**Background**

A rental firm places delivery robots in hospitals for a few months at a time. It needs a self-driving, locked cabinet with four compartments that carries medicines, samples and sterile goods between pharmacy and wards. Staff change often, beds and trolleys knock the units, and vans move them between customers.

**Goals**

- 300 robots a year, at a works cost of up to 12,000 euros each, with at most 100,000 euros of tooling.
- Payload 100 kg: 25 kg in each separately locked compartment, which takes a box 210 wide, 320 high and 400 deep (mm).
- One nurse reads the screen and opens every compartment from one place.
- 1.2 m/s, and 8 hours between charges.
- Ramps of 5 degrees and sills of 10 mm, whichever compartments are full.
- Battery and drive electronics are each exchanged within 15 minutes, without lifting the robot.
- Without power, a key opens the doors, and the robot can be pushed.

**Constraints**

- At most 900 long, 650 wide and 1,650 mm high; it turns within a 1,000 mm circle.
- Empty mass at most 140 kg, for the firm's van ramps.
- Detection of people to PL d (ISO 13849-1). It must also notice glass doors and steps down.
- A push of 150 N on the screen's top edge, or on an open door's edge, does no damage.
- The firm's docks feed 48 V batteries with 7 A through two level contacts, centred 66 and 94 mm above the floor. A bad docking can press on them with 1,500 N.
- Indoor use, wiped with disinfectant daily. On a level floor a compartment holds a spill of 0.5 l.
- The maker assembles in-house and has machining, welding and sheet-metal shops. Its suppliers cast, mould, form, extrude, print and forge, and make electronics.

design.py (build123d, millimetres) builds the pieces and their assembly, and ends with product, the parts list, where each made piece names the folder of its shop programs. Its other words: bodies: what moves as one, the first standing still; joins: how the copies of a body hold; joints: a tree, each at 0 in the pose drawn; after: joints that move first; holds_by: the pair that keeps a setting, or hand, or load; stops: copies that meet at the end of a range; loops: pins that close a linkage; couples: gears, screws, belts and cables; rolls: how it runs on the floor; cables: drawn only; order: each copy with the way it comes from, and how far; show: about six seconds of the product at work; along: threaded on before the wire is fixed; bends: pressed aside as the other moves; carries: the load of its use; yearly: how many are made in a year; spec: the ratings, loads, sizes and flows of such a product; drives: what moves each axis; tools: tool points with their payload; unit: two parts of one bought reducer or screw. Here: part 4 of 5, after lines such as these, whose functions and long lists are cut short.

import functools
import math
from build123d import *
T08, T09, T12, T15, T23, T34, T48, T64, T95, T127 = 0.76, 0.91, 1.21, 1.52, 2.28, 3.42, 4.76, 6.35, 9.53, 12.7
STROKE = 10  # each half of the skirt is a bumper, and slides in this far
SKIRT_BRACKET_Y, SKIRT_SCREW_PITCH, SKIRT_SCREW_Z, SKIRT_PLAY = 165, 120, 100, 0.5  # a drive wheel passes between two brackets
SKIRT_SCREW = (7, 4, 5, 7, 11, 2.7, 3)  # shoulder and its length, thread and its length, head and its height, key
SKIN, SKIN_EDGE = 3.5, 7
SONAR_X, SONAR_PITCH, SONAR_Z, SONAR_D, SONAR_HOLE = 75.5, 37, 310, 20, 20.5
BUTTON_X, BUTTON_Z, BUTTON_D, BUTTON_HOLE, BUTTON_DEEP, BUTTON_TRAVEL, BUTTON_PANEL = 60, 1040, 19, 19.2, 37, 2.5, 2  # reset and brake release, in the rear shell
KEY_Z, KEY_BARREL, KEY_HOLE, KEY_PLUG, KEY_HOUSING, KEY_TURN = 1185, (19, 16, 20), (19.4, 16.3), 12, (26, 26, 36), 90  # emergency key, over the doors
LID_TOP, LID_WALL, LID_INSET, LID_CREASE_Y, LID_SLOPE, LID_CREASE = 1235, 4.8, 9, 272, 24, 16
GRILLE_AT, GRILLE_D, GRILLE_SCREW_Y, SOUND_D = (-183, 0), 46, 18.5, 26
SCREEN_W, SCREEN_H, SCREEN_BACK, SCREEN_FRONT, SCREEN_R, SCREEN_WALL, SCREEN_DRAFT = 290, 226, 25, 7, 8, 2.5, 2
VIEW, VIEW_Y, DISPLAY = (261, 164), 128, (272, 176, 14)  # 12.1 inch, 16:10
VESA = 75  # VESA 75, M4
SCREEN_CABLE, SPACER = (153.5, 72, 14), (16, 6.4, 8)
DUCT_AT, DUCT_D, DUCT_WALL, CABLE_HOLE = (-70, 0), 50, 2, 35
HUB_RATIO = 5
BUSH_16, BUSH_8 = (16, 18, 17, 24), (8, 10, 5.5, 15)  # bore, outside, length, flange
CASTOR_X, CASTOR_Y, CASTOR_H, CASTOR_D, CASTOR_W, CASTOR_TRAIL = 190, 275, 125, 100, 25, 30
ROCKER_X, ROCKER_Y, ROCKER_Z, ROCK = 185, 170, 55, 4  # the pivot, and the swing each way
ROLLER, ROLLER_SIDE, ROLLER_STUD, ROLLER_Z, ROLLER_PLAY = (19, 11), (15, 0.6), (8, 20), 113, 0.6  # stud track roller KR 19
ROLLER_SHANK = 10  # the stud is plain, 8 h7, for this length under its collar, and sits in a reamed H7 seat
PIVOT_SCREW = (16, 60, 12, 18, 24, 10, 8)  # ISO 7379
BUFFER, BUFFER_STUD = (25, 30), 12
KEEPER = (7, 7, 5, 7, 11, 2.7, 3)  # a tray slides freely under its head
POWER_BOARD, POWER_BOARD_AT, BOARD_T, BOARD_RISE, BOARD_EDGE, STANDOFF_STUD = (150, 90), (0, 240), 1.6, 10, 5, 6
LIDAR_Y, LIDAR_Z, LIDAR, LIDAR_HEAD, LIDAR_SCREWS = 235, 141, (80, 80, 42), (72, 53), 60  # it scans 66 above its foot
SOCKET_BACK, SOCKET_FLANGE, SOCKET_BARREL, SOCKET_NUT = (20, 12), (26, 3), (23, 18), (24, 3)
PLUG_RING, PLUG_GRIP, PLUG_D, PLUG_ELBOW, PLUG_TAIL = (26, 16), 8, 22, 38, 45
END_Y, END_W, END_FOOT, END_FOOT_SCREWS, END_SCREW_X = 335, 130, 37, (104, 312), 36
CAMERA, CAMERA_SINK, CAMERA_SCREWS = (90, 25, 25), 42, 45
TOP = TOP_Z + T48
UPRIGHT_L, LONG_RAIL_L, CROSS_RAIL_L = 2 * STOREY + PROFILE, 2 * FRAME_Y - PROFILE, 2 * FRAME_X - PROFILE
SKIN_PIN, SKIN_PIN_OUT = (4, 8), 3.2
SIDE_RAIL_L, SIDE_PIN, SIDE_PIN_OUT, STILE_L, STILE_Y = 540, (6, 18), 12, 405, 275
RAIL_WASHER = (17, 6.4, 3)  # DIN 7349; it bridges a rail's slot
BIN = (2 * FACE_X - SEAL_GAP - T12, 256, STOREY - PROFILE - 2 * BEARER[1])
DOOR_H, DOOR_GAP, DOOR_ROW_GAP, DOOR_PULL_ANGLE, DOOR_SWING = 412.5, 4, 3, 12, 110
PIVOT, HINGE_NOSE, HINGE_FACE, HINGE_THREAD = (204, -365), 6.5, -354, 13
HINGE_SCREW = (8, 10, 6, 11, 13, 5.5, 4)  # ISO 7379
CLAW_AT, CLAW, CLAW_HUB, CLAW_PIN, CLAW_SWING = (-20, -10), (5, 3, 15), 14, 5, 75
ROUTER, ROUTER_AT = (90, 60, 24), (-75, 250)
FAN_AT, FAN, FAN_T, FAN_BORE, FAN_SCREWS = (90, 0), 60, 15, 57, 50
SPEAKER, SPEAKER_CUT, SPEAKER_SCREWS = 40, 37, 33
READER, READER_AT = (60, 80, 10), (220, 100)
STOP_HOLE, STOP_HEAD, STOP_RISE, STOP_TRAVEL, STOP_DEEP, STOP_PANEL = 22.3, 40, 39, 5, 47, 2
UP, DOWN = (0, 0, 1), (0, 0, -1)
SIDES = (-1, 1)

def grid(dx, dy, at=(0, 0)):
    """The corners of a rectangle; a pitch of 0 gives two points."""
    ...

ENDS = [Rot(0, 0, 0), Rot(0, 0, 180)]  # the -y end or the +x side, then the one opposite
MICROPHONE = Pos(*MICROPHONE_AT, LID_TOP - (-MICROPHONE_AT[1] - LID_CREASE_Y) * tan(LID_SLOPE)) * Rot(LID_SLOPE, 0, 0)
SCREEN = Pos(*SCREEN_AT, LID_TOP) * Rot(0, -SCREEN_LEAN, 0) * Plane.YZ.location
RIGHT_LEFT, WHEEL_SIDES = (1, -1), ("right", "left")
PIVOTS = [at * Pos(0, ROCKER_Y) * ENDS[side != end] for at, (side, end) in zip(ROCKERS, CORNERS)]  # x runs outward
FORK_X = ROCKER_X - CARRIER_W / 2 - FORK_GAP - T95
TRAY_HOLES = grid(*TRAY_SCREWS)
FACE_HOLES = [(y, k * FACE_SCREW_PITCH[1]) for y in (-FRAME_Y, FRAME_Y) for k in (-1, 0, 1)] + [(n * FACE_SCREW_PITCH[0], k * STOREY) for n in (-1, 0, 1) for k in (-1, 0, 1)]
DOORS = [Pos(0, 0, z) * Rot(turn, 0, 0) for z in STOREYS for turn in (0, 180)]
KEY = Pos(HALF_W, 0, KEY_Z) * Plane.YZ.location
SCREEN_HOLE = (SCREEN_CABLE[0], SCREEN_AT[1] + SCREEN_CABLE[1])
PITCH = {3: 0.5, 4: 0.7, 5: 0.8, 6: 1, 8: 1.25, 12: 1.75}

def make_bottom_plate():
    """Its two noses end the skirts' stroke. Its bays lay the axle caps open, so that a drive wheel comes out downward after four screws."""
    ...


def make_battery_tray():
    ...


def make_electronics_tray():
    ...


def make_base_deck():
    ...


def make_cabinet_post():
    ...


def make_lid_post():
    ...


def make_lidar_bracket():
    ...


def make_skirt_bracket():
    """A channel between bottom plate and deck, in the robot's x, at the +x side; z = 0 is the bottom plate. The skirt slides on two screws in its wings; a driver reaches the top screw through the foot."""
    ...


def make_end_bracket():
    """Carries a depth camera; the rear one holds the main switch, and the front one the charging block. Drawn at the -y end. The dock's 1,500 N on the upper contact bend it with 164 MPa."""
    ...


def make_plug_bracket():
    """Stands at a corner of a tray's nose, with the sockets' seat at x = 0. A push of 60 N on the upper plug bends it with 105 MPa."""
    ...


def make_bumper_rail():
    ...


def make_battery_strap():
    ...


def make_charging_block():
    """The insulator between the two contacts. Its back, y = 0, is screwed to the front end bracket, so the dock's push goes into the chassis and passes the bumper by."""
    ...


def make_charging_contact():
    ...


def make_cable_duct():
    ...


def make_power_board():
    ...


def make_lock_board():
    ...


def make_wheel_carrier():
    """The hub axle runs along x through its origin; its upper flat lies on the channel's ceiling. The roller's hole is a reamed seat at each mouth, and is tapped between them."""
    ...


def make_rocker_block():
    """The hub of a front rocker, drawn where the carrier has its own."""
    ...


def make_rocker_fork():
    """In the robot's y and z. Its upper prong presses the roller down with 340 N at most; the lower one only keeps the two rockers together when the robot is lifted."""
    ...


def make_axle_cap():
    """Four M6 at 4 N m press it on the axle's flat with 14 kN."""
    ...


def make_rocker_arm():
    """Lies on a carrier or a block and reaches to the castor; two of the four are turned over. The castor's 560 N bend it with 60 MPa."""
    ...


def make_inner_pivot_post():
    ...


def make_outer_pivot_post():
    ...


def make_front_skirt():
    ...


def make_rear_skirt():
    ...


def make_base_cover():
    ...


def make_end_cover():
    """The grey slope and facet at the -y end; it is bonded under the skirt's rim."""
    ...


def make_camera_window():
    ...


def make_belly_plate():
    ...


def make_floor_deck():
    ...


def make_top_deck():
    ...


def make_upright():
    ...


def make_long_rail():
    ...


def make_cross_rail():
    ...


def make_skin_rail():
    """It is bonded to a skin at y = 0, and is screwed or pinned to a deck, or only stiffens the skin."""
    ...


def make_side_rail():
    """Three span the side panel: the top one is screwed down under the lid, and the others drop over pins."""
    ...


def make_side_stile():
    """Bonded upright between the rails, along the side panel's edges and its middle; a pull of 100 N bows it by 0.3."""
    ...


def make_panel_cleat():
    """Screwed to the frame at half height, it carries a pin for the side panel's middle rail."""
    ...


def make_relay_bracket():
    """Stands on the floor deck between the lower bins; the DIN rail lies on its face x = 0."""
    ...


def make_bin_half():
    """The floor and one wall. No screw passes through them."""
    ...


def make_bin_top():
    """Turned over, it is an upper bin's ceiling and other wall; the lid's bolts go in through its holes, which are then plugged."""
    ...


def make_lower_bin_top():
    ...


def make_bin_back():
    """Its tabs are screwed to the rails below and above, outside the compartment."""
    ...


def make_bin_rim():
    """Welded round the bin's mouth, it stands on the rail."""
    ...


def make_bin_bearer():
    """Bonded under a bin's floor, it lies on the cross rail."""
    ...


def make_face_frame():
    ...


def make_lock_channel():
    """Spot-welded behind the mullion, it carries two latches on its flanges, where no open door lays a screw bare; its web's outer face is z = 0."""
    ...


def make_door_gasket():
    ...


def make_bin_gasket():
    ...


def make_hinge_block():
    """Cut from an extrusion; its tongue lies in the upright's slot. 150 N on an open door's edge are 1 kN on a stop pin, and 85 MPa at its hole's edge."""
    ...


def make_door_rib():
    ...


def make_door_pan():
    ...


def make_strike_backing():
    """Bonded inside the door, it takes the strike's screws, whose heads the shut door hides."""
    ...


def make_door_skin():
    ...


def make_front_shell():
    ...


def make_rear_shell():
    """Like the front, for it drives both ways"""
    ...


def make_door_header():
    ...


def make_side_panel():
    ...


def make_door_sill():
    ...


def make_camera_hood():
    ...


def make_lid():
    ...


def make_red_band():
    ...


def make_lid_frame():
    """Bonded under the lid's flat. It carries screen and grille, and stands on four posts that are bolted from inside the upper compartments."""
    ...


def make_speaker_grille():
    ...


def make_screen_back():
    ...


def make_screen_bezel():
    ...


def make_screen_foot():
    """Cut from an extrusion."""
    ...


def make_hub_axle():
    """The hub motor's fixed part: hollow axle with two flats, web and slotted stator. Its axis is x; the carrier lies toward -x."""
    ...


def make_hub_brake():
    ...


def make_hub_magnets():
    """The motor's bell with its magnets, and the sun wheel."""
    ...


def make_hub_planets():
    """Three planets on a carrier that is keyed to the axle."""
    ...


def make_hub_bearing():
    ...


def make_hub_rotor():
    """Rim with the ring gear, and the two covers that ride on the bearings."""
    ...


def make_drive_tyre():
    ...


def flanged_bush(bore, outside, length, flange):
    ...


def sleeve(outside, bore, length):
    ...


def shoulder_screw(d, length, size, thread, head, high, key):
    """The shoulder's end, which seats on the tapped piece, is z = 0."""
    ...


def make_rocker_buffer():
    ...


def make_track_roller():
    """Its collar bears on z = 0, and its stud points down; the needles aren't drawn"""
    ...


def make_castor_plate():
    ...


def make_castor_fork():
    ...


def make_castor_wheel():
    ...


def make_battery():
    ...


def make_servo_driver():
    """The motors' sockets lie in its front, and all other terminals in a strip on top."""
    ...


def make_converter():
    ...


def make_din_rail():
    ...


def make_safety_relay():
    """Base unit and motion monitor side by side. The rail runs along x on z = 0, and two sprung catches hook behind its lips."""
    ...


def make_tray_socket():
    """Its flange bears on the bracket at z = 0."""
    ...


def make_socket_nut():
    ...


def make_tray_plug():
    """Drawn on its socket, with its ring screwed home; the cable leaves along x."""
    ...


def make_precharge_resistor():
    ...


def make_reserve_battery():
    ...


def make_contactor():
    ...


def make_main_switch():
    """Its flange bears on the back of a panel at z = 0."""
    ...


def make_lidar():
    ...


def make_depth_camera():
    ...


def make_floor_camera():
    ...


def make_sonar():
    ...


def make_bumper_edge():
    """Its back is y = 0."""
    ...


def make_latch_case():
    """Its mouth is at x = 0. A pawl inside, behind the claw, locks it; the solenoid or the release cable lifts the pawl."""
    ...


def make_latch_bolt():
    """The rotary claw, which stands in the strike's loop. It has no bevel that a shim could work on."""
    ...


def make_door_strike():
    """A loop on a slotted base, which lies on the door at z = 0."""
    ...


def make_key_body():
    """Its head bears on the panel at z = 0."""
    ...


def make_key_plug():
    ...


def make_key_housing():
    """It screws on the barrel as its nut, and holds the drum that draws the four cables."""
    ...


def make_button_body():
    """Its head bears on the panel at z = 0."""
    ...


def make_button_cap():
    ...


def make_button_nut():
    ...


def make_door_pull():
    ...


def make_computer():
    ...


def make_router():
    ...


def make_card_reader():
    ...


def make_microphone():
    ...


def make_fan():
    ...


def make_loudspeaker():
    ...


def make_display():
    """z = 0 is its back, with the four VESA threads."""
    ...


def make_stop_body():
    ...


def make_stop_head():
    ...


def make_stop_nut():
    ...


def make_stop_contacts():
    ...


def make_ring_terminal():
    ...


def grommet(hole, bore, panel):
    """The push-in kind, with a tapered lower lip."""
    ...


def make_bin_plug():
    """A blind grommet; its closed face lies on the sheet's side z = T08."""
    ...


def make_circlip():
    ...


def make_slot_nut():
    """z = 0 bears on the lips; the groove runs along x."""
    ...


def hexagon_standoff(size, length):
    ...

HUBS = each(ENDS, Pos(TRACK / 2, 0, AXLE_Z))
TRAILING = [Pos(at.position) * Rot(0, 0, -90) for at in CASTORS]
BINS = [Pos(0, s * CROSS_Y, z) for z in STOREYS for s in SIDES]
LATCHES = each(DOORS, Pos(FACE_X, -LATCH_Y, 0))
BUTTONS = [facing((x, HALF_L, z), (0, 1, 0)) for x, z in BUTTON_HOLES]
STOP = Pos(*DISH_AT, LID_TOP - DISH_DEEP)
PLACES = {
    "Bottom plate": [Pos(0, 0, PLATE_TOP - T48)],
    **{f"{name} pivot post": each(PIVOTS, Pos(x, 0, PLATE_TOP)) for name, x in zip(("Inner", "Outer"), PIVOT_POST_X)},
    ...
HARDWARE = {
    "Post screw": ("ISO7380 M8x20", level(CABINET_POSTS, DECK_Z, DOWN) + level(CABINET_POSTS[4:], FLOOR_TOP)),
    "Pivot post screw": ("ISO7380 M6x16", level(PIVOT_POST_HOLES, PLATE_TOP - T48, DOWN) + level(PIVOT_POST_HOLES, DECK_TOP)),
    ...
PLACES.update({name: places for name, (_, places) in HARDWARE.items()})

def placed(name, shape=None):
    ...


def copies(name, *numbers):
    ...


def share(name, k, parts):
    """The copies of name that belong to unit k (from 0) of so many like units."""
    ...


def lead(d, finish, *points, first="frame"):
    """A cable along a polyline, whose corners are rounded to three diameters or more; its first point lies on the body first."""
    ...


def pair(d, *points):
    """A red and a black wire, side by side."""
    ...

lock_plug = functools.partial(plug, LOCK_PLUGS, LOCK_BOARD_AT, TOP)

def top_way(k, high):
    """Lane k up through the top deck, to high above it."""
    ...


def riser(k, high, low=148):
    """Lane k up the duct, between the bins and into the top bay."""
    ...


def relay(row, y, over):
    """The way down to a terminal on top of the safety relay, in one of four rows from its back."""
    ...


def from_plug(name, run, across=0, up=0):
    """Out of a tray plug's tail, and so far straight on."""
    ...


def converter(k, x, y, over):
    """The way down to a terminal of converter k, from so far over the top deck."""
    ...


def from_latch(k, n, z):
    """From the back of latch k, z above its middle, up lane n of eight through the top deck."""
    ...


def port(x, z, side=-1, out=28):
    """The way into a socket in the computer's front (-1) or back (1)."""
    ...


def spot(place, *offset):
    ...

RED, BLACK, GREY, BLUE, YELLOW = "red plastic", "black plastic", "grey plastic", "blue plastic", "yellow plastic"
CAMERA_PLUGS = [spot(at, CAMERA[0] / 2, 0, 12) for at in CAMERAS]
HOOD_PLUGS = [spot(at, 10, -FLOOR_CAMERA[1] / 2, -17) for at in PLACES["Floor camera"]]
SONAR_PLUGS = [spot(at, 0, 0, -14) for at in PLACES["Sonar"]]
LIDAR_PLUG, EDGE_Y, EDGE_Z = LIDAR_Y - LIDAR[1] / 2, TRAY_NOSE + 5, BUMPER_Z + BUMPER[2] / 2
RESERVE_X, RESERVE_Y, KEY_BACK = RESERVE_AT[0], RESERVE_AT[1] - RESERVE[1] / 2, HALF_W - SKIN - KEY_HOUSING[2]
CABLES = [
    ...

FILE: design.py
    lead(4, BLACK, (RESERVE_X - 20, RESERVE_Y, TOP + 30), (RESERVE_X - 20, -30, TOP + 38), (-125, -36, TOP + 40), *lock_plug("24 V", TOP + 50)),
    lead(4, RED, *converter(1, 8, -10, 48)[::-1], (-115, -75, TOP + 48), (-80, -20, TOP + 28), *port(-62, 14)),
    lead(4, GREY, *from_plug("control", 100, 3, -3), *riser(8, 36, 146), (-90, -4, TOP + 36), *port(-52, 30)),
    lead(4, BLUE, *relay(3, 20, 120)[::-1], *top_way(4, 66), (-96, 50, TOP + 66), (-92, 140, TOP + 40), (-92, 190, TOP + 14), (-92, ROUTER_AT[1] - ROUTER[1] / 2, TOP + 14)),
    lead(4, BLUE, (14, -LIDAR_PLUG, 160), (14, -165, 160), *riser(9, 20), *port(-42, 14, out=42)),
    lead(4, BLUE, (14, LIDAR_PLUG, 160), (14, 165, 160), *riser(1, 44), *port(-32, 30, out=42)),
    lead(3.5, GREY, CAMERA_PLUGS[0], (58, *CAMERA_PLUGS[0][1:]), (58, -312, 165), (58, -170, 165), (20, -20, 156), *riser(0, 52), *port(-22, 30, out=48)),
    lead(3.5, GREY, CAMERA_PLUGS[1], (-58, *CAMERA_PLUGS[1][1:]), (-58, 312, 165), (-58, 100, 165), *riser(2, 62, 152), (-70, 10, TOP + 62), *port(-12, 14, out=36)),
    # Each latch's lead and its Bowden cable
    *[lead(3, GREY, *way_up, (*at, TOP + 44 + 4 * k), (110, -60, TOP + 44 + 4 * k), *lock_plug(f"latch {k + 1}", TOP + 44 + 4 * k)) for k, n in enumerate((5, 3, 6, 4)) for way_up, at in [from_latch(k, n, 20)]],
    *[lead(3, BLACK, *way_up, (*at, KEY_Z + z), (KEY_BACK, at[1], KEY_Z + z)) for k, (n, z) in enumerate(((7, -5), (2, 5), (0, -5), (1, -5))) for way_up, at in [from_latch(k, n, -20)]],
    # Sensors and the rest of the top bay
    *[lead(3, GREY, at, (at[0], -335, SONAR_Z), (x, -322, 420), (x, -322, TOP + 40), *lock_plug(f"sonar {k + 1}", TOP + 40)) for k, (at, x) in enumerate(zip(SONAR_PLUGS[:2], (-7, 7)))],
    *[lead(3, GREY, at, (at[0], 335, SONAR_Z), (x, 322, 420), (x, 322, TOP + 36), (x + 55, 290, TOP + 42), (x + 60, 200, TOP + 62), (x + 10, -110, TOP + 62), *lock_plug(f"sonar {k + 3}", TOP + 62)) for k, (at, x) in enumerate(zip(SONAR_PLUGS[2:], (7, -7)))],
    lead(3.5, GREY, HOOD_PLUGS[0], (10, -350, 1108), (0, -328, 1120), (0, -328, TOP + 30), (0, -270, TOP + 55), (0, -60, TOP + 55), *port(0, 30)),
    lead(3.5, GREY, HOOD_PLUGS[1], (-10, 350, 1108), (0, 328, 1120), (0, 328, TOP + 34), (-20, 290, TOP + 36), *port(-40, 30, 1)),
    lead(4, BLUE, (-55, ROUTER_AT[1] - ROUTER[1] / 2, TOP + 14), port(-55, 14, 1)[1]),
    lead(3, GREY, *port(12, 14)[::-1], (10, -10, TOP + 34), *lock_plug("bus", TOP + 34)),
    *pair(1.5, (FAN_AT[0], -FAN / 2, TOP + 8), (FAN_AT[0], -48, TOP + 8), (60, -55, TOP + 26), *lock_plug("fan", TOP + 26)),
    lead(3, GREY, (READER_AT[0], READER_AT[1] - READER[1] / 2, LID_TOP - 10), (READER_AT[0], 35, LID_TOP - 10), (180, 22, TOP + 60), (100, 20, TOP + 60), *lock_plug("reader", TOP + 54)),
    *pair(1.5, (GRILLE_AT[0] + SPEAKER / 2, 9, TOP + 1.5), (-152, 26, TOP + 10), (-110, 36, TOP + 10), *port(-62, 30, out=14)),
    *pair(1.2, spot(MICROPHONE, 0, 0, -9), spot(MICROPHONE, 0, 0, -19), (155, -300, TOP + 20), (135, -100, TOP + 20), (45, -20, TOP + 30), *port(40, 30)),
    lead(5, BLACK, spot(SCREEN, 60, VIEW_Y - 35, -14), spot(SCREEN, 82, VIEW_Y - 35, -14), spot(SCREEN, SCREEN_CABLE[1], 25, -13), (*SCREEN_HOLE, LID_TOP + 4), (*SCREEN_HOLE, TOP + 42), (70, 0, TOP + 42), *port(55, 30)),
]


# The product

def made(folder, material, finish, **more):
    return {"folder": folder, "material": material, "finish": finish, **more}


def bought(name, material, finish, grams, threads=(), **more):
    return {"bought": name, "material": material, "finish": finish, "grams": grams, **({"threads": list(threads)} if threads else {}), **more}


def thread(d, start, end, male=False, pitch=None):
    return {"male": male, "d": d, "pitch": pitch or PITCH[d], "from": list(start), "to": list(end)}


def blind(d, points, depth):
    return [thread(d, (x, y, 0), (x, y, depth)) for x, y in points]


def shoulder_thread(size):
    return [thread(size[2], (0, 0, -2 * PITCH[size[2]]), (0, 0, -size[3]), True)]


STEEL, ALUMINIUM, STAINLESS, PROFILE_ALLOY = "mild steel S235", "aluminium 6061-T6", "stainless steel 304", "aluminium 6063-T6"
WHITE, DARK, BRIGHT = "white paint", "dark grey paint", "aluminium"
HUB_MOTOR = "brushless hub motor 48 V 250 W with 5:1 planetary gearbox, wound for 139 rpm at the wheel, 170 x 50 tyre, 12 N m spring brake and safety encoder"
CASTOR = "swivel castor, top plate 77 x 67, 100 x 25 polyurethane, 125 high, 90 kg"
SOLENOID_LATCH = "rotary solenoid latch for lockers 24 V 8 W, holds 1500 N, lets go under 100 N, with door sensor and lever for a release cable"
KEY_LOCK = "key release lock 19 mm, spring return, with a drum for four Bowden cables"
PUSH_BUTTON = "panel push button 19 mm, momentary, flush, 5 A"
STOP_BUTTON = "emergency stop button 22 mm, 40 mm head, twist release, 2 NC"
CONNECTORS = {"Power": "4 poles of 30 A and 4 of 9 A", "Signal": "3 poles of 10 A and 16 of 8 A"}  # each pair has a key of its own
SOCKET_THREADS = [thread(SOCKET_BACK[0], (0, 0, 0), (0, 0, -SOCKET_BACK[1]), True, 1.5), thread(SOCKET_BARREL[0], (0, 0, SOCKET_FLANGE[1] + 3), (0, 0, SOCKET_BARREL[1]), True, 1)]
PLUG_THREADS = [thread(SOCKET_BARREL[0], (0, 0, SOCKET_BARREL[1] - PLUG_GRIP), (0, 0, SOCKET_BARREL[1]), pitch=1)]

PIECES = {
    **{name: made(name.lower().replace(" ", "_"), material, finish) for material, finish, names in (
        (STEEL, DARK, ("Bottom plate", "Plug bracket", "Lidar bracket", "End bracket", "Battery strap")),
        (STEEL, "zinc steel", ("Axle cap", "Strike backing")),
        ("structural steel S355", "zinc steel", ("Rocker fork",)),
        ("steel DC01", WHITE, ("Door pan",)),
        (ALUMINIUM, BRIGHT, ("Base deck", "Floor deck", "Battery tray", "Electronics tray", "Cabinet post", "Lid post", "Lid frame", "Door rib")),
        (ALUMINIUM, BRIGHT, ("Wheel carrier", "Rocker block", "Rocker arm", "Inner pivot post", "Outer pivot post")),
        ("aluminium 5052-H32", BRIGHT, ("Relay bracket", "Top deck", "Skirt bracket")),
        ("aluminium 5052-H32", DARK, ("Speaker grille",)),
        (PROFILE_ALLOY, BRIGHT, ("Upright", "Long rail", "Cross rail", "Skin rail", "Side rail", "Side stile", "Panel cleat", "Bin bearer", "Bumper rail", "Hinge block", "Screen foot")),
        (STAINLESS, "stainless steel", ("Bin half", "Bin top", "Lower bin top", "Bin back", "Bin rim", "Face frame", "Lock channel")),
        ("brass C260", "nickel", ("Charging contact",)),
        ("ABS", "black plastic", ("Charging block",)),
        ("PVC", "grey plastic", ("Cable duct",)),
        ("foam", "dark grey foam", ("Door gasket", "Bin gasket")),
        ("acrylic", "black plastic", ("Camera window",)),
        ("ABS", WHITE, ("Front skirt", "Rear skirt", "Front shell", "Rear shell", "Side panel", "Door header", "Door sill", "Door skin", "Lid")),
        ("ABS", "#8e9094 plastic", ("Base cover", "End cover", "Belly plate")),
        ("ABS", "#d22d4a paint", ("Red band",)),
        ("PC-ABS", "white plastic", ("Screen back", "Screen bezel", "Camera hood")),
        ("FR4", "green", ("Power board", "Lock board"))) for name in names},
    "Hub axle": bought(HUB_MOTOR, "steel and copper", "steel", 900),
    "Hub brake": bought(HUB_MOTOR, "steel", "blackened steel", 350),
    "Hub magnets": bought(HUB_MOTOR, "steel", "steel", 560),
    "Hub planets": bought(HUB_MOTOR, "steel", "steel", 400),
    "Hub bearing": bought(HUB_MOTOR, "bearing steel", "steel", 70),
    "Hub rotor": bought(HUB_MOTOR, "aluminium and steel", BRIGHT, 1100),
    "Drive tyre": bought(HUB_MOTOR, "rubber", "black rubber", 470),
    "Pivot bush": bought("flanged composite bush 16 x 18 x 17, flange 24", "steel, bronze and ptfe", "steel", 8.3),
    "Door bush": bought("flanged plain bush 8 x 10 x 5.5, flange 15, plastic", "filled pa6 with solid lubricant", "dark grey plastic", 0.37),
    "Pivot screw": bought("shoulder screw 16 x 60, M12, ISO 7379, 12.9", "alloy steel 12.9", "blackened steel", 140, shoulder_thread(PIVOT_SCREW)),
    "Hinge screw": bought("shoulder screw 8 x 10, M6, ISO 7379, 12.9", "alloy steel 12.9", "blackened steel", 11, shoulder_thread(HINGE_SCREW)),
    "Skirt screw": bought("low-head shoulder screw 7 x 4, M5, stainless", STAINLESS, "stainless steel", 4, shoulder_thread(SKIRT_SCREW)),
    "Tray keeper": bought("low-head shoulder screw 7 x 7, M5, stainless", STAINLESS, "stainless steel", 5, shoulder_thread(KEEPER)),
    "Rocker buffer": bought("rubber bump stop 25 x 30 with an M6 stud", "rubber", "black rubber", 25, [thread(6, (0, 0, 0), (0, 0, -BUFFER_STUD), True)]),
    "Track roller": bought("stud track roller KR 19, sealed, 19 x 11, M8", "bearing steel", "steel", 29, [thread(ROLLER_STUD[0], (0, 0, -ROLLER_SHANK), (0, 0, -ROLLER_STUD[1]), True)]),
    "Castor plate": bought(CASTOR, "zinc steel", "zinc steel", 153),
    "Castor fork": bought(CASTOR, "zinc steel", "zinc steel", 240),
    "Castor wheel": bought(CASTOR, "rubber", "grey", 150),
    "Battery": bought("lithium iron phosphate battery 48 V 20 Ah with protection board, CAN charge gauge, 40 A fuse and thermistor", "cells in a steel case", "blue paint", 11000),
    "Reserve battery": bought("NiMH reserve battery 24 V 2 Ah with trickle charger, fuse and feed-through terminals", "cells in an abs case", "black plastic", 620),
    "Servo driver": bought("dual servo driver 48 V, 2 x 8 A continuous, 2 x 15 A peak, CAN, STO, with separate 24 V terminals for logic, brake supply and brake release", "aluminium", "black paint", 450),
    "Converter 24 V": bought("DC converter 48 V to 24 V 5 A", "aluminium", BRIGHT, 290),
    "Converter 12 V": bought("DC converter 48 V to 12 V 10 A", "aluminium", BRIGHT, 290),
    "Safety relay": bought("configurable safety controller 24 V for DIN rail, PL e, 45 x 101 x 120, 20 safe inputs (two for 8k2 edges), 4 safe outputs of 2 A, 8 selection outputs and Ethernet, "
                           "with a 22.5 wide motion monitor for two encoders", "pa6", "yellow plastic", 400),
    "DIN rail": bought("DIN rail TH 35-7.5, EN 60715, punched, 70 long", "zinc steel", "zinc steel", 24),
    **{f"{name} socket": bought(f"panel socket M23, {poles}, keyed", "zinc and pa6", "nickel", 45, SOCKET_THREADS) for name, poles in CONNECTORS.items()},
    **{f"{name} plug": bought(f"angled cable plug M23, {poles}, keyed", "zinc and pa6", "nickel", 110, PLUG_THREADS) for name, poles in CONNECTORS.items()},
    "Socket nut": bought("lock nut M20 x 1.5 for a panel socket", "brass", "nickel", 5, [thread(SOCKET_BACK[0], (0, 0, 0), (0, 0, -SOCKET_NUT[1]), pitch=1.5)]),
    "Contactor": bought("DC contactor 50 A, coil 24 V, with mirror contact", "pa6", "black plastic", 130),
    "Precharge resistor": bought("aluminium-housed resistor 100 ohm 25 W", "aluminium", "gold", 14),
    "Main switch": bought("battery isolator switch 60 V 50 A", "pa6", "red plastic", 110, [thread(4, (s * END_SCREW_X, 0, 0), (s * END_SCREW_X, 0, -8)) for s in SIDES]),
    "Lidar": bought("safety laser scanner 24 V 6 W, 80 x 80 x 95, PL d, protective field to 5 m, 32 field sets on selection inputs, two OSSD outputs, Ethernet",
                    "aluminium and polycarbonate", "black plastic", 600, blind(4, grid(LIDAR_SCREWS, LIDAR_SCREWS), 8)),
    "Depth camera": bought("stereo depth camera 90 x 25 x 25, USB", "aluminium", "black paint", 72, blind(3, grid(CAMERA_SCREWS, 0), 6)),
    "Floor camera": bought("depth camera module 66 x 12 x 22, USB", "abs", "black plastic", 25),
    "Sonar": bought("ultrasonic sensor, twin head, 24 V, RS-485", "abs", "#3a3632 plastic", 25),
    "Bumper edge": bought("self-adhesive safety switch edge 200 mm, 8k2, trips at 40 N", "rubber", "black rubber", 50),
    "Latch case": bought(SOLENOID_LATCH, "zinc steel", "zinc steel", 150),
    "Latch bolt": bought(SOLENOID_LATCH, "steel", "steel", 4),
    "Door strike": bought("loop strike for a rotary locker latch, base 44 x 16", "steel", "zinc steel", 16),
    "Key body": bought(KEY_LOCK, "zinc", "chrome", 26, [thread(KEY_BARREL[0], (0, 0, 0), (0, 0, -KEY_BARREL[2]), True, 1)]),
    "Key plug": bought(KEY_LOCK, "brass", "chrome", 18),
    "Key housing": bought(KEY_LOCK, "zinc", "zinc steel", 60, [thread(KEY_BARREL[0], (0, 0, -SKIN), (0, 0, -KEY_BARREL[2] - 1), pitch=1)]),
    "Button body": bought(PUSH_BUTTON, STAINLESS, "stainless steel", 21.6, [thread(BUTTON_D, (0, 0, 0), (0, 0, -16), True, 1)]),
    "Button cap": bought(PUSH_BUTTON, STAINLESS, "stainless steel", 3.6),
    "Button nut": bought(PUSH_BUTTON, "nickel brass", "nickel", 4.2, [thread(BUTTON_D, (0, 0, -BUTTON_PANEL), (0, 0, -BUTTON_PANEL - 3), pitch=1)]),
    "Door pull": bought("recessed pull 36 x 96", "abs", "light grey plastic", 12),
    "Computer": bought("fanless industrial computer 12 V 35 W with inertial unit", "aluminium", "dark grey paint", 1000),
    "Router": bought("Wi-Fi and 4G router 12 V 5 W", "steel", "black paint", 190),
    "Card reader": bought("self-adhesive RFID card reader 24 V, RS-485", "abs", "black plastic", 40),
    "Microphone": bought("panel microphone 9 mm", "aluminium", "grey paint", 2),
    "Fan": bought("axial fan 24 V 2 W, 60 x 60 x 15", "pbt", "black plastic", 41),
    "Loudspeaker": bought("loudspeaker 40 x 40, 8 ohm, 3 W", "zinc steel", "black paint", 45),
    "Display": bought("touch display 12.1 inch, 12 V 8 W, VESA 75", "glass and steel", "#93a5b4 plastic", 850, blind(4, grid(VESA, VESA), 8)),
    "Stop body": bought(STOP_BUTTON, "pa6", "black plastic", 14, [thread(22, (0, 0, -13), (0, 0, -0.5), True, 1.5)]),
    "Stop head": bought(STOP_BUTTON, "pa6", "#7a1f1a plastic", 14),
    "Stop nut": bought(STOP_BUTTON, "pa6", "grey plastic", 4, [thread(22, (0, 0, -STOP_PANEL - 6), (0, 0, -STOP_PANEL), pitch=1.5)]),
    "Stop contacts": bought(STOP_BUTTON, "pa6", "grey plastic", 28),
    "Ring terminal": bought("uninsulated crimp ring terminal M4 for 2.5 mm2", "copper, tinned", "tin", 0.74),
    "Grommet": bought("rubber grommet for a 35 mm hole, 35 x 28, 4.8 mm panel", "rubber", "black rubber", 6, flexible=True),
    "Duct grommet": bought("rubber grommet for a 35 mm hole, 35 x 28, 6.4 mm panel", "rubber", "black rubber", 6.5, flexible=True),
    "Lid grommet": bought("rubber grommet for a 14 mm hole, 14 x 10, 6.4 mm panel", "rubber", "black rubber", 1.3, flexible=True),
    "Screen grommet": bought("rubber grommet for a 14 mm hole, 14 x 10, 2.5 mm panel", "rubber", "black rubber", 1, flexible=True),
    "Circlip": bought("shaft circlip DIN 471 20 x 1.2, groove 19 x 1.3", "spring steel", "blackened spring steel", 1.3, flexible=True),
    "Slot nut": bought("T-slot nut for 30 mm profile, slot 8, M6, steel", "mild steel", "zinc steel", 7, [thread(6, (0, 0, 1.2), (0, 0, -4.5))]),
    "Bin plug": bought("blind rubber grommet for a 20 mm hole, 0.8 mm panel", "rubber", "grey rubber", 1.8, flexible=True),
    "Rail washer": bought("heavy washer DIN 7349 M6, 17 x 3, zinc steel", "mild steel", "zinc steel", 4.6),
    "Screen spacer": bought("aluminium round spacer M6 x 8, plain, outside 16", "aluminium", BRIGHT, 3.6),
    "Board standoff": bought("male-female hexagon standoff M3 x 10 + 6, 5.5 across flats, brass", "brass", "brass", 2.2, [thread(3, (0, 0, -0.75), (0, 0, -STANDOFF_STUD), True), thread(3, (0, 0, BOARD_RISE), (0, 0, BOARD_RISE - 6))]),
    **{name: {"bought": size} for name, (size, _) in HARDWARE.items()},
}
PIECES["Latch nut"].update(material="precipitation-hardened stainless steel A286", finish="stainless steel")  # harder than the 304 sheet that it clinches

DOOR_NAMES = ("lower front", "lower rear", "upper front", "upper rear")
END_NAMES, BUTTON_NAMES = ("front", "rear"), ("brake release", "reset")
HUB_PARTS = ("Hub axle", "Hub brake", "Hub magnets", "Hub planets", "Hub bearing", "Hub rotor", "Drive tyre")
ARM_PARTS = ("Pivot bush", "Rocker arm", "Arm screw", "Castor plate", "Castor bolt")
ROCKER_PARTS = ("Wheel carrier", "Track roller", "Axle cap", "Cap screw", "Rocker buffer", "Hub axle", "Hub brake", "Hub planets", "Hub bearing")
FRONT_ROCKER_PARTS = ("Rocker block", "Rocker fork", "Fork screw")
BIN_TOPS = copies("Lower bin top") + copies("Bin top")
DOOR_PARTS = ("Door pan", "Door rib", "Door bush", "Door strike", "Strike backing", "Door skin", "Door pull", "Rib screw", "Strike screw")


def unit(names, k, parts):
    return [c for name in names for c in share(name, k, parts)]


def way(place, local=UP):
    return [round(v, 4) for v in (place * Pos(*local)).position - place.position]


def joined(name, others, how):
    """Each copy of name to its share of others."""
    return [[c, others[k * len(others) // len(PLACES[name])], how] for k, c in enumerate(copies(name))]


def put(names, come=UP, travel=60, **more):
    return {"put": copies(names) if isinstance(names, str) else list(names), "from": list(come), "travel": travel, **more}


def fit(name, numbers=None, travel=None, come=UP):
    """Copies that go in along their own axis, in one step for each direction."""
    steps = {}
    for c in numbers or copies(name):
        steps.setdefault(tuple(v + 0 for v in way(PLACES[name][int(c.rpartition("-")[2]) - 1], come)), []).append(c)
    length = float((HARDWARE[name][0].split("x") + [10])[1]) if name in HARDWARE else 20
    return [put(names, direction, travel or length + 12) for direction, names in steps.items()]


def group(name, steps, come=UP, travel=200, hung=0, **more):
    """A unit that is built aside; one that is hung comes in high and drops over pins that stand so far out."""
    step = {"put": [f"@{name}"], "path": [[0, 0, hung + 0.2], [travel * v for v in come]]} if hung else put([f"@{name}"], come, travel, **more)
    return [{"group": name, "steps": steps}, step]


def first(name, k=0, parts=1):
    return [{"put": share(name, k, parts)}]


def castor(k):
    return [put(unit(("Castor plate", "Castor fork", "Castor wheel"), k, 4), DOWN), *fit("Castor bolt", share("Castor bolt", k, 4))]


def arm(k):
    """What all four rockers have, in the order of CORNERS."""
    return [*fit("Pivot bush", share("Pivot bush", k, 4)), put(share("Rocker arm", k, 4)), *fit("Arm screw", share("Arm screw", k, 4)), *castor(k)]


def rocker_pair(k):
    """The front rocker's fork slides onto the rear one's roller, and both are lowered between their posts."""
    mine, side = lambda name: share(name, k, 2), WHEEL_SIDES[k]
    rear = [*first("Wheel carrier", k, 2), *arm(k + 2), put(mine("Rocker buffer")), *fit("Track roller", mine("Track roller")),
            put(unit(HUB_PARTS, k, 2), DOWN, 130), put(mine("Axle cap"), DOWN), *fit("Cap screw", mine("Cap screw"))]
    front = [*first("Rocker block", k, 2), *arm(k), put(mine("Rocker fork"), (-RIGHT_LEFT[k], 0, 0)), *fit("Fork screw", mine("Fork screw"))]
    return group(f"{side} rockers", [*rear, *group(f"{side} front rocker", front, (0, -1, 0), 60)])


def lidar_unit(k):
    return group(f"lidar {k + 1}", [*first("Lidar bracket", k, 2), put(share("Lidar", k, 2)), *fit("Lidar screw", share("Lidar screw", k, 2))], DOWN)


def tray_unit(k, steps):
    """A tray with the steps that load it and with what stands on its nose; it slides in at its end of the robot."""
    mine, out = lambda name: share(name, k, 2), (0, 2 * k - 1, 0)
    contacts = [*first("Charging block"), *fit("Charging contact"), *fit("Contact screw"), *fit("Ring terminal"), *fit("Terminal screw")]
    head = [put("Main switch", (0, -1, 0)), *fit("Switch screw")] if k else [*group("charging head", contacts, out, 60), *fit("Block screw")]
    end = group(f"end unit {k + 1}", [*first("End bracket", k, 2), *fit("Depth camera", mine("Depth camera")), *fit("Camera screw", mine("Camera screw")), *head])
    rail = [put(mine("Bumper rail")), *fit("Bumper rail screw", mine("Bumper rail screw")), put(mine("Bumper edge"), out)]
    sockets = [put(mine("Plug bracket")), *fit("Plug bracket screw", mine("Plug bracket screw")),
               *(fit("Power socket", copies("Power socket", 1, 2)) if k else [*fit("Power socket", copies("Power socket", 3)), *fit("Signal socket")]),
               *fit("Socket nut", copies("Socket nut", *((3, 4, 5, 6), (1, 2))[k]), SOCKET_BACK[1], DOWN)]
    return group(f"{END_NAMES[k]} tray", [*steps, *sockets, *rail, *end, *fit("End bracket screw", mine("End bracket screw"))], out, (260, 540)[k])


def skirt_unit(k):
    cover = group(f"{END_NAMES[k]} cover", [*first("End cover", k, 2), *fit("Camera window", share("Camera window", k, 2))], DOWN)
    return group(f"{END_NAMES[k]} skirt", [*first(("Front skirt", "Rear skirt")[k]), *cover], (0, 2 * k - 1, 0), 420)


def frame_side(k):
    """Two uprights and three long rails; k = 0 is the door side, with the hinge blocks."""
    uprights = copies("Upright", *((3, 4), (1, 2))[k])
    ends = [*fit("Hinge block", come=(0, -1, 0)), *fit("Hinge bolt"), *fit("Stop pin")] if k == 0 else fit("Long rail bolt")
    nuts = put(copies("Slot nut")[len(FACE_HOLES):] if k else copies("Slot nut")[6:len(FACE_HOLES)], (0, 1, 0), LONG_RAIL_L)
    late = [put(copies("Slot nut", n), UP, 800) for n in range(1, 7)] if k == 0 else []
    return [{"put": uprights[:1]}, put(copies("Long rail", 1 + k, 3 + k, 5 + k), (0, 1, 0)), nuts, put(uprights[1:], (0, 1, 0)), *late, *ends]


def bin_unit(k):
    mine = lambda name: share(name, k, 4)
    tub = [*first("Bin half", k, 4), put(BIN_TOPS[k:k + 1], (0, -1, 1), 100), put(mine("Bin back"), (-1, 0, 0)), put(mine("Bin rim"), (1, 0, 0))]
    return group(f"bin {k + 1}", [*tub, put(mine("Bin bearer"), DOWN), put(mine("Bin gasket"), (1, 0, 0))], (-1, 0, 0), 560)


def cleat_unit(k):
    return group(f"cleat {k + 1}", [*first("Panel cleat", k, 2), *fit("Side pin", copies("Side pin", k + 3))], (-1, 0, 0), 60)


def shell_unit(k):
    mine, out = lambda name: share(name, k, 2), (0, 2 * k - 1, 0)
    hood = group(f"hood {k + 1}", [*first("Camera hood", k, 2), *fit("Floor camera", mine("Floor camera"), 30)], out, 40)
    buttons = [*[put(unit(("Button body", "Button cap"), n, 2), out) for n in range(2)], put("Button nut", (0, -1, 0))] if k else []
    return group(f"end shell {k + 1}", [*first(("Front shell", "Rear shell")[k]), *buttons, put(copies("Skin rail", *range(3 * k + 1, 3 * k + 4)), (0, -out[1], 0)),
                                        *fit("Sonar", mine("Sonar"), come=DOWN), *hood, *fit("Hood screw", mine("Hood screw"))], out, hung=SKIN_PIN_OUT)


def door_unit(k):
    mine = lambda name: share(name, k, 4)
    upper, lower = (way(DOORS[k], v) for v in (UP, DOWN))
    skin = [*first("Door pan", k, 4), put(mine("Door rib")[:1], upper), put(mine("Door rib")[1:], lower), *fit("Rib screw", mine("Rib screw")), *fit("Door bush", mine("Door bush")),
            *fit("Strike backing", mine("Strike backing"), come=DOWN), *fit("Door strike", mine("Door strike")), *fit("Strike screw", mine("Strike screw")), put(mine("Door skin"), way(DOORS[k], (1, -1, 0)), 100), *fit("Door pull", mine("Door pull"))]
    return group(f"{DOOR_NAMES[k]} door", skin, (1, 0, 0), aside={mine("Latch bolt")[0]: way(DOORS[k], (0, 0, -CLAW[2] / 2))})  # the claw is open


ORDER = [
    *first("Bottom plate"), put("Inner pivot post"), put("Outer pivot post"), *fit("Pivot post screw", share("Pivot post screw", 0, 2)), *fit("Tray keeper"),
    *rocker_pair(0), *rocker_pair(1), *fit("Pivot screw", travel=90), *fit("Skirt bracket", travel=60, come=(1, 0, 0)), *fit("Channel foot screw"),
    *group("deck", [*first("Base deck"), put(["Duct grommet-1"]), put("Cabinet post"), *fit("Post screw", copies("Post screw")[:6]), *lidar_unit(0), *lidar_unit(1), *fit("Lidar bracket screw")], travel=240),
    *fit("Pivot post screw", share("Pivot post screw", 1, 2)), *fit("Channel top screw"), put("Base cover", travel=120), *fit("Cover screw"), put("Cable duct", travel=100), put("Belly plate"), put("Circlip"),
    *group("floor", [*first("Floor deck"), put(["Duct grommet-2"]), *fit("Skin pin"), *fit("Side pin", copies("Side pin", 1, 2)), put("Relay bracket"), *fit("Relay bracket screw"),
                     *fit("DIN rail"), *fit("DIN rail screw")]),
    *fit("Post screw", copies("Post screw")[6:]),
    *group("cabinet frame", [*frame_side(0), put("Cross rail", (-1, 0, 0)), *group("far side", frame_side(1), (-1, 0, 0)), *fit("Cross rail bolt")]), *fit("Cabinet bolt"),
    *fit("Safety relay", travel=160),
    *group("top bay", [*first("Top deck"), put("Grommet"), put(["Computer-1", "Router-1", "Reserve battery-1"]), *fit("Computer screw"), put(["Converter 24 V-1", "Converter 12 V-1"]), *fit("Converter screw"),
                       put(share("Board standoff", 1, 2)), put("Lock board"), *fit("Board screw", share("Board screw", 1, 2)), put("Fan"), *fit("Fan screw"),
                       put("Loudspeaker"), *fit("Speaker screw")]),
    *fit("Top deck bolt"), *fit("Top deck nut"),
    *[s for k in range(4) for s in bin_unit(k)], *fit("Bin screw"), *cleat_unit(0), *cleat_unit(1), *fit("Cleat screw"),
    *group("face", [*first("Face frame"), *[s for k in range(2) for s in group(f"lock channel {k + 1}", [*first("Lock channel", k, 2), *fit("Latch nut", share("Latch nut", k, 2), 8)], (-1, 0, 0))],
                    *[put(unit(("Latch case", "Latch bolt"), k, 4), (-1, 0, 0)) for k in range(4)], *fit("Latch screw"), put("Door gasket", (1, 0, 0))], (1, 0, 0)),
    *fit("Face screw"),
    *group("sill", [*first("Door sill"), put(["Skin rail-7"], (-1, 0, 0))], (1, 0, 0)), {"put": copies("Sill screw", 1, 2), "path": [[0, 0, 40], [100, 0, 0]]},
    *[s for k in range(4) for s in (*door_unit(k), *fit("Hinge screw", share("Hinge screw", k, 4)))],
    *shell_unit(0), *shell_unit(1), *group("side", [*first("Side panel"), put("Side rail", (1, 0, 0)), put("Side stile", (1, 0, 0))], (-1, 0, 0), hung=SIDE_PIN_OUT),
    *fit("Skin screw"), *fit("Side screw"),
    *group("header", [*first("Door header"), put(["Key body-1", "Key plug-1"], (1, 0, 0)), put("Key housing", (-1, 0, 0)), put(["Skin rail-8"], (-1, 0, 0))], (1, 0, 0)),
    *fit("Sill screw", copies("Sill screw", 3, 4)),
    *group("lid", [
        *first("Lid"), *group("lid frame", [*first("Lid frame"), put("Lid grommet", travel=15), put("Lid post", DOWN), *fit("Lid post screw")], DOWN), put("Red band", DOWN),
        put(["Stop body-1", "Stop head-1"], travel=80), put("Stop nut", DOWN), put("Stop contacts", DOWN), put("Card reader", DOWN), *fit("Microphone"), put("Speaker grille"), *fit("Lid screw"),
        put("Screen spacer"), *group("screen rear", [*first("Screen back"), put("Screen grommet", travel=12)], travel=60), *fit("Screen foot", travel=60), *fit("Foot screw"),
        *group("screen front", [*first("Screen bezel"), *fit("Display", come=DOWN)], way(SCREEN), 60), *fit("Display screw"), *fit("Bezel screw")]),
    put("Rail washer", DOWN), *fit("Lid bolt"), put("Bin plug", DOWN),  # through the upper doors, which the key opens
    *tray_unit(0, [*first("Electronics tray"), put(["Servo driver-1", "Contactor-1", "Precharge resistor-1"]), *fit("Driver screw")]),
    *tray_unit(1, [*first("Battery tray"), put("Battery", travel=120), put("Battery strap", travel=120), *fit("Strap screw"),
                   put(share("Board standoff", 0, 2)), put("Power board"), *fit("Board screw", share("Board screw", 0, 2))]),
    *[{"put": [c], "path": [[0, 0, 32], [0, math.copysign(100, y), 0]]} for c, (_, y) in zip(copies("Tray screw"), TRAY_HOLES)],
    *fit("Power plug", travel=PLUG_GRIP + 4), *fit("Signal plug", travel=PLUG_GRIP + 4), *skirt_unit(0), *skirt_unit(1), *fit("Skirt screw"),
]

product = {
    "name": "Hospital delivery robot",
    "yearly": 300,
    "pieces": PIECES,
    "bodies": {
        "frame": ["Bottom plate-1"],
        **{f"{side} rocker": unit(ROCKER_PARTS, k, 2) + unit(ARM_PARTS, k + 2, 4) for k, side in enumerate(WHEEL_SIDES)},
        **{f"{side} front rocker": unit(FRONT_ROCKER_PARTS, k, 2) + unit(ARM_PARTS, k, 4) for k, side in enumerate(WHEEL_SIDES)},
        **{f"{side} motor": share("Hub magnets", k, 2) for k, side in enumerate(WHEEL_SIDES)},
        **{f"{side} wheel": unit(("Hub rotor", "Drive tyre"), k, 2) for k, side in enumerate(WHEEL_SIDES)},
        **{f"castor {part} {k + 1}": share(f"Castor {part}", k, 4) for k in range(4) for part in ("fork", "wheel")},
        **{f"{name} door": unit(DOOR_PARTS, k, 4) for k, name in enumerate(DOOR_NAMES)},
        **{f"{name} bolt": share("Latch bolt", k, 4) for k, name in enumerate(DOOR_NAMES)},
        "front skirt": ["Front skirt-1", "End cover-1", "Camera window-1"],
        "rear skirt": ["Rear skirt-1", "End cover-2", "Camera window-2"],
        **{f"{name} cap": share("Button cap", k, 2) for k, name in enumerate(BUTTON_NAMES)},
        "key plug": ["Key plug-1"],
        "stop head": ["Stop head-1"],
    },

    # Skins are bonded with toughened acrylic adhesive; bumper edges, gaskets, reader and display with adhesive tape. Each bond is drawn 0.1 thick or as a touch
    "joins": [
        *joined("Pivot bush", copies("Rocker block") + copies("Wheel carrier"), "press"), *joined("Door bush", copies("Door rib"), "press"),
        *joined("Stop pin", copies("Hinge block", 1, 2, 5, 4, 2, 3, 6, 5), "press"), *joined("Skin pin", ["Floor deck-1"], "press"),  # with retaining compound
        *joined("Side pin", copies("Floor deck", 1, 1) + copies("Panel cleat"), "press"), ["Safety relay-1", "DIN rail-1", "snap"],
        *joined("Latch nut", copies("Lock channel"), "press"), *joined("Lock channel", ["Face frame-1"], "weld"), *joined("Strike backing", copies("Door pan"), "glue"),
        *joined("Camera window", copies("End cover"), "glue"), *joined("End cover", ["Front skirt-1", "Rear skirt-1"], "glue"),
        *joined("Bumper edge", copies("Bumper rail"), "glue"),
        *joined("Skin rail", [f"{skin}-1" for skin in ("Front shell", "Rear shell") for _ in range(3)] + ["Door sill-1", "Door header-1"], "glue"),
        *joined("Side rail", ["Side panel-1"], "glue"), *joined("Side stile", ["Side panel-1"], "glue"),
        *joined("Sonar", ["Front shell-1", "Rear shell-1"], "glue"), *joined("Floor camera", copies("Camera hood"), "glue"),
        *[seam for end in ("Bin back", "Bin rim") for walls in (copies("Bin half"), BIN_TOPS) for seam in joined(end, walls, "weld")], *joined("Bin half", BIN_TOPS, "weld"),  # tight TIG seams, ground smooth
        *joined("Bin bearer", copies("Bin half"), "glue"), *joined("Bin gasket", copies("Bin rim"), "glue"),  # the gasket is drawn at its free 5; the face frame squeezes it to 3.5
        *joined("Door gasket", ["Face frame-1"], "glue"),  # drawn at its free 8; the shut door squeezes it to 6
        *joined("Door rib", copies("Door skin"), "glue"), *joined("Door pan", copies("Door skin"), "glue"), *joined("Door pull", copies("Door skin"), "glue"),
        *[[f"{name}-1", "Lid-1", "glue"] for name in ("Lid frame", "Red band", "Card reader", "Microphone")],
        ["Display-1", "Screen bezel-1", "glue"],
    ],
    "joints": [
        *[j for k, side in enumerate(WHEEL_SIDES) for j in (
            {"name": f"{side} rocker", "type": "hinge", "on": "frame", "moves": f"{side} rocker", "at": [RIGHT_LEFT[k] * ROCKER_X, ROCKER_Y, ROCKER_Z], "axis": [1, 0, 0], "range": [-ROCK, ROCK], "holds_by": "load"},
            {"name": f"{side} front rocker", "type": "hinge", "on": "frame", "moves": f"{side} front rocker", "at": spot(PIVOTS[k], 0, 0, ROCKER_Z), "axis": [1, 0, 0]},
            {"name": f"{side} wheel", "type": "hinge", "on": f"{side} rocker", "moves": f"{side} wheel", "at": list(HUBS[k].position), "axis": [1, 0, 0]},
            {"name": f"{side} motor", "type": "hinge", "on": f"{side} rocker", "moves": f"{side} motor", "at": list(HUBS[k].position), "axis": [1, 0, 0]})],
        *[j for k, (at, on) in enumerate(zip(TRAILING, ("right front rocker", "left front rocker", "right rocker", "left rocker"))) for j in (
            {"name": f"castor swivel {k + 1}", "type": "hinge", "on": on, "moves": f"castor fork {k + 1}", "at": list(at.position), "axis": list(UP)},
            {"name": f"castor wheel {k + 1}", "type": "hinge", "on": f"castor fork {k + 1}", "moves": f"castor wheel {k + 1}", "at": spot(at, -CASTOR_TRAIL, 0, CASTOR_D / 2 - CASTOR_H), "axis": [1, 0, 0]})],
        *[j for at, latch, name in zip(DOORS, LATCHES, DOOR_NAMES) for j in (
            {"name": f"{name} latch", "type": "hinge", "on": "frame", "moves": f"{name} bolt", "at": spot(latch, CLAW_AT[0], 0, CLAW_AT[1]), "axis": way(at, (0, 1, 0)), "range": [0, CLAW_SWING]},
            {"name": f"{name} door", "type": "hinge", "on": "frame", "moves": f"{name} door", "at": spot(at, *PIVOT, 0), "axis": way(at, DOWN), "range": [0, DOOR_SWING], "after": {f"{name} latch": CLAW_SWING}, "holds_by": "hand"})],
        *[{"name": f"{name} bumper", "type": "slide", "on": "frame", "moves": f"{name} skirt", "at": spot(end, 0, -SKIRT_BRACKET_Y, SKIRT_SCREW_Z), "axis": way(end, (0, 1, 0)), "range": [0, STROKE]} for name, end in zip(END_NAMES, ENDS)],
        *[{"name": f"{name} button", "type": "slide", "on": "frame", "moves": f"{name} cap", "at": list(at.position), "axis": way(at, DOWN), "range": [0, BUTTON_TRAVEL]} for name, at in zip(BUTTON_NAMES, BUTTONS)],
        {"name": "emergency key", "type": "hinge", "on": "frame", "moves": "key plug", "at": list(KEY.position), "axis": way(KEY), "range": [0, KEY_TURN]},
        {"name": "stop button", "type": "slide", "on": "frame", "moves": "stop head", "at": spot(STOP, 0, 0, STOP_RISE), "axis": list(DOWN), "range": [0, STOP_TRAVEL], "holds_by": ["Stop head-1", "Stop body-1"]},
    ],
    "loops": [{"between": [f"{side} front rocker", f"{side} rocker"], "type": "slot", "at": [s * (FORK_X + T95 / 2), 0, ROLLER_Z], "axis": [1, 0, 0], "along": [0, 1, 0]} for s, side in zip(RIGHT_LEFT, WHEEL_SIDES)],
    "stops": [
        *[{"joint": f"{name} door", "at": DOOR_SWING, "between": [share("Door rib", k, 4)[0], share("Stop pin", k, 4)[1]]} for k, name in enumerate(DOOR_NAMES)],
        *[{"joint": f"{side} rocker", "at": s * ROCK, "between": [buffer, "Base deck-1"]} for k, side in enumerate(WHEEL_SIDES) for s, buffer in zip(SIDES, share("Rocker buffer", k, 2))],
        *[{"joint": f"{name} bumper", "at": at, "between": [f"{name.title()} skirt-1", other]} for k, name in enumerate(END_NAMES) for at, other in ((0, share("Skirt screw", k, 2)[0]), (STROKE, "Bottom plate-1"))],
    ],
    "couples": [{"follows": f"{side} motor", "drive": f"{side} wheel", "ratio": -HUB_RATIO, "between": unit(("Hub magnets", "Hub rotor"), k, 2), "unit": True} for k, side in enumerate(WHEEL_SIDES)],
    # The rubber of each edge holds its skirt out against the screws; a push anywhere on the skirt's end or corners trips it. The charging contacts pass free through its slots.
    "bends": [[f"Bumper edge-{k + 1}", f"{name.title()} skirt-1"] for k, name in enumerate(END_NAMES)],
    # The rockers put 38 to 42% of the weight on the tyres, whichever bins are full: that ramp needs a grip of 0.40, and a 10 mm sill, from rest, 0.63 and 24 N m.
    # The body stands on the four pivots. With only the rear bins full a castor lifts at 2.4 m/s2, and with only the front ones at 1.9; a brake stop is then 1.76, and the ramp 1.36.
    # It takes a push of 150 N on the lid to lift one. Stronger brakes would pitch it, so the lidars' fields are long instead.
    # A latch's solenoid only lifts the pawl; the unit's own spring and the gasket turn the claw, and the closing door turns it back
    "drives": [
        *[{"joint": f"{side} wheel", "by": unit(("Hub axle", "Hub magnets"), k, 2), "rated": 14.5, "peak": 29, "speed": 834, "brake": True} for k, side in enumerate(WHEEL_SIDES)],
        *[{"joint": f"{name} latch", "by": unit(("Latch case", "Latch bolt"), k, 4), "rated": 0.05, "peak": 0.08, "speed": 750} for k, name in enumerate(DOOR_NAMES)],
    ],
    "rolls": {"along": [0, -1, 0], "wheels": [[f"{side} wheel", f"Drive tyre-{k + 1}"] for k, side in enumerate(WHEEL_SIDES)] + [[f"castor wheel {k}", f"Castor wheel-{k}"] for k in range(1, 5)]},
    "tools": [{"on": share("Bin half", k, 4)[0], "at": spot(at, 0, 0, -BIN[2] / 4), "payload_kg": 25} for k, at in enumerate(BINS)],
    "carries": [{"on": share("Bin half", k, 4)[:1], "newtons": 250} for k in range(4)],
    "cables": CABLES,
    "order": ORDER,
    "show": [
        {"move": {"roll": 500}, "seconds": 1.6},
        {"move": {f"{name} latch": CLAW_SWING for name in DOOR_NAMES}, "seconds": 0.3},
        {"move": {"upper front door": 100, "upper rear door": 100}, "seconds": 1},
        {"move": {"lower front door": 100, "lower rear door": 100}, "seconds": 1},
        {"move": {f"{name} door": 0 for name in DOOR_NAMES}, "seconds": 1.1},
        {"move": {**{f"{name} latch": 0 for name in DOOR_NAMES}, **{f"castor swivel {k}": 180 for k in range(1, 5)}}, "seconds": 0.5},
        {"move": {"roll": 0}, "seconds": 1.3},
    ],
    "spec": {"grams": 125000, "volts": 48, "watts": 115, "run_hours": 8, "mates": [["Screen foot-1", "VESA 75"]]},
}

if __name__ == "__main__":
    assembly = Compound(children=[
        *placed("Bottom plate", make_bottom_plate()),  # Bottom plate
        *placed("Inner pivot post", make_inner_pivot_post()),  # Inner pivot post
        *placed("Outer pivot post", make_outer_pivot_post()),  # Outer pivot post
        *placed("Pivot screw", shoulder_screw(*PIVOT_SCREW)),  # Pivot screw
        *placed("Rocker arm", make_rocker_arm()),  # Rocker arm
        *placed("Rocker buffer", make_rocker_buffer()),  # Rocker buffer
        *placed("Wheel carrier", make_wheel_carrier()),  # Wheel carrier
        *placed("Rocker block", make_rocker_block()),  # Rocker block
        *placed("Rocker fork", make_rocker_fork()),  # Rocker fork
        *placed("Track roller", make_track_roller()),  # Track roller
        *placed("Pivot bush", flanged_bush(*BUSH_16)),  # Pivot bush
        *placed("Axle cap", make_axle_cap()),  # Axle cap
        *placed("Hub axle", make_hub_axle()),  # Hub axle
        *placed("Hub brake", make_hub_brake()),  # Hub brake
        *placed("Hub magnets", make_hub_magnets()),  # Hub magnets
        *placed("Hub planets", make_hub_planets()),  # Hub planets
        *placed("Hub rotor", make_hub_rotor()),  # Hub rotor
        *placed("Drive tyre", make_drive_tyre()),  # Drive tyre
        *placed("Hub bearing", make_hub_bearing()),  # Hub bearing
        *placed("Base deck", make_base_deck()),  # Base deck
        *placed("Castor plate", make_castor_plate()),  # Castor plate
        *placed("Castor fork", make_castor_fork()),  # Castor fork
        *placed("Castor wheel", make_castor_wheel()),  # Castor wheel
        *placed("Lidar bracket", make_lidar_bracket()),  # Lidar bracket
        *placed("Lidar", make_lidar()),  # Lidar
        *placed("End bracket", make_end_bracket()),  # End bracket
        *placed("Depth camera", make_depth_camera()),  # Depth camera
        *placed("Charging block", make_charging_block()),  # Charging block
        *placed("Charging contact", make_charging_contact()),  # Charging contact
        *placed("Ring terminal", make_ring_terminal()),  # Ring terminal
        *placed("Main switch", make_main_switch()),  # Main switch
        *placed("Bumper rail", make_bumper_rail()),  # Bumper rail
        *placed("Bumper edge", make_bumper_edge()),  # Bumper edge
        *placed("Battery tray", make_battery_tray()),  # Battery tray
        *placed("Electronics tray", make_electronics_tray()),  # Electronics tray
        *placed("Tray keeper", shoulder_screw(*KEEPER)),  # Tray keeper
        *placed("Battery", make_battery()),  # Battery
        *placed("Battery strap", make_battery_strap()),  # Battery strap
        *placed("Servo driver", make_servo_driver()),  # Servo driver
        *placed("Plug bracket", make_plug_bracket()),  # Plug bracket
        *placed("Power socket", make_tray_socket()),  # Power socket
        *placed("Signal socket", make_tray_socket()),  # Signal socket
        *placed("Socket nut", make_socket_nut()),  # Socket nut
        *placed("Power plug", make_tray_plug()),  # Power plug
        *placed("Signal plug", make_tray_plug()),  # Signal plug
        *placed("Relay bracket", make_relay_bracket()),  # Relay bracket
        *placed("DIN rail", make_din_rail()),  # DIN rail
        *placed("Converter 24 V", make_converter()),  # Converter 24 V
        *placed("Converter 12 V", make_converter()),  # Converter 12 V
        *placed("Safety relay", make_safety_relay()),  # Safety relay
        *placed("Contactor", make_contactor()),  # Contactor
        *placed("Precharge resistor", make_precharge_resistor()),  # Precharge resistor
        *placed("Board standoff", hexagon_standoff(3, BOARD_RISE)),  # Board standoff
        *placed("Power board", make_power_board()),  # Power board
        *placed("Skirt bracket", make_skirt_bracket()),  # Skirt bracket
        *placed("Skirt screw", shoulder_screw(*SKIRT_SCREW)),  # Skirt screw
        *placed("Front skirt", make_front_skirt()),  # Front skirt
        *placed("Rear skirt", make_rear_skirt()),  # Rear skirt
        *placed("Base cover", make_base_cover()),  # Base cover
        *placed("End cover", make_end_cover()),  # End cover
        *placed("Camera window", make_camera_window()),  # Camera window
        *placed("Cabinet post", make_cabinet_post()),  # Cabinet post
        *placed("Cable duct", make_cable_duct()),  # Cable duct
        *placed("Duct grommet", grommet(CABLE_HOLE, 28, T64)),  # Duct grommet
        *placed("Belly plate", make_belly_plate()),  # Belly plate
        *placed("Circlip", make_circlip()),  # Circlip
        *placed("Floor deck", make_floor_deck()),  # Floor deck
        *placed("Top deck", make_top_deck()),  # Top deck
        *placed("Upright", make_upright()),  # Upright
        *placed("Long rail", make_long_rail()),  # Long rail
        *placed("Cross rail", make_cross_rail()),  # Cross rail
        *placed("Slot nut", make_slot_nut()),  # Slot nut
        *placed("Hinge block", make_hinge_block()),  # Hinge block
        *placed("Hinge screw", shoulder_screw(*HINGE_SCREW)),  # Hinge screw
        *placed("Bin half", make_bin_half()),  # Bin half
        *placed("Bin top", make_bin_top()),  # Bin top
        *placed("Lower bin top", make_lower_bin_top()),  # Lower bin top
        *placed("Bin rim", make_bin_rim()),  # Bin rim
        *placed("Bin gasket", make_bin_gasket()),  # Bin gasket
        *placed("Bin bearer", make_bin_bearer()),  # Bin bearer
        *placed("Bin plug", make_bin_plug()),  # Bin plug
        *placed("Rail washer", sleeve(*RAIL_WASHER)),  # Rail washer
        *placed("Bin back", make_bin_back()),  # Bin back
        *placed("Face frame", make_face_frame()),  # Face frame
        *placed("Lock channel", make_lock_channel()),  # Lock channel
        *placed("Door gasket", make_door_gasket()),  # Door gasket
        *placed("Latch case", make_latch_case()),  # Latch case
        *placed("Latch bolt", make_latch_bolt()),  # Latch bolt
        *placed("Door pan", make_door_pan()),  # Door pan
        *placed("Door rib", make_door_rib()),  # Door rib
        *placed("Door bush", flanged_bush(*BUSH_8)),  # Door bush
        *placed("Door strike", make_door_strike()),  # Door strike
        *placed("Strike backing", make_strike_backing()),  # Strike backing
        *placed("Door skin", make_door_skin()),  # Door skin
        *placed("Door pull", make_door_pull()),  # Door pull
        *placed("Front shell", make_front_shell()),  # Front shell
        *placed("Rear shell", make_rear_shell()),  # Rear shell
        *placed("Door header", make_door_header()),  # Door header
        *placed("Key body", make_key_body()),  # Key body
        *placed("Key plug", make_key_plug()),  # Key plug
        *placed("Key housing", make_key_housing()),  # Key housing
        *placed("Button body", make_button_body()),  # Button body
        *placed("Button cap", make_button_cap()),  # Button cap
        *placed("Button nut", make_button_nut()),  # Button nut
        *placed("Side panel", make_side_panel()),  # Side panel
        *placed("Door sill", make_door_sill()),  # Door sill
        *placed("Skin rail", make_skin_rail()),  # Skin rail
        *placed("Side rail", make_side_rail()),  # Side rail
        *placed("Side stile", make_side_stile()),  # Side stile
        *placed("Panel cleat", make_panel_cleat()),  # Panel cleat
        *placed("Camera hood", make_camera_hood()),  # Camera hood
        *placed("Floor camera", make_floor_camera()),  # Floor camera
        *placed("Sonar", make_sonar()),  # Sonar
        *placed("Computer", make_computer()),  # Computer
        *placed("Router", make_router()),  # Router
        *placed("Lock board", make_lock_board()),  # Lock board
        *placed("Fan", make_fan()),  # Fan
        *placed("Loudspeaker", make_loudspeaker()),  # Loudspeaker
        *placed("Grommet", grommet(CABLE_HOLE, 28, T48)),  # Grommet
        *placed("Reserve battery", make_reserve_battery()),  # Reserve battery
        *placed("Speaker grille", make_speaker_grille()),  # Speaker grille
        *placed("Lid post", make_lid_post()),  # Lid post
        *placed("Lid frame", make_lid_frame()),  # Lid frame
        *placed("Lid grommet", grommet(SCREEN_CABLE[2], 10, T64)),  # Lid grommet
        *placed("Screen spacer", sleeve(*SPACER)),  # Screen spacer
        *placed("Lid", make_lid()),  # Lid
        *placed("Red band", make_red_band()),  # Red band
        *placed("Card reader", make_card_reader()),  # Card reader
        *placed("Microphone", make_microphone()),  # Microphone
        *placed("Stop body", make_stop_body()),  # Stop body
        *placed("Stop head", make_stop_head()),  # Stop head
        *placed("Stop nut", make_stop_nut()),  # Stop nut
        *placed("Stop contacts", make_stop_contacts()),  # Stop contacts
        *placed("Screen back", make_screen_back()),  # Screen back
        *placed("Screen bezel", make_screen_bezel()),  # Screen bezel
        *placed("Screen foot", make_screen_foot()),  # Screen foot
        *placed("Screen grommet", grommet(SCREEN_CABLE[2], 10, SCREEN_WALL)),  # Screen grommet
        *placed("Display", make_display()),  # Display
        *placed("Post screw"),  # Post screw
        *placed("Pivot post screw"),  # Pivot post screw
        *placed("Arm screw"),  # Arm screw
        *placed("Fork screw"),  # Fork screw
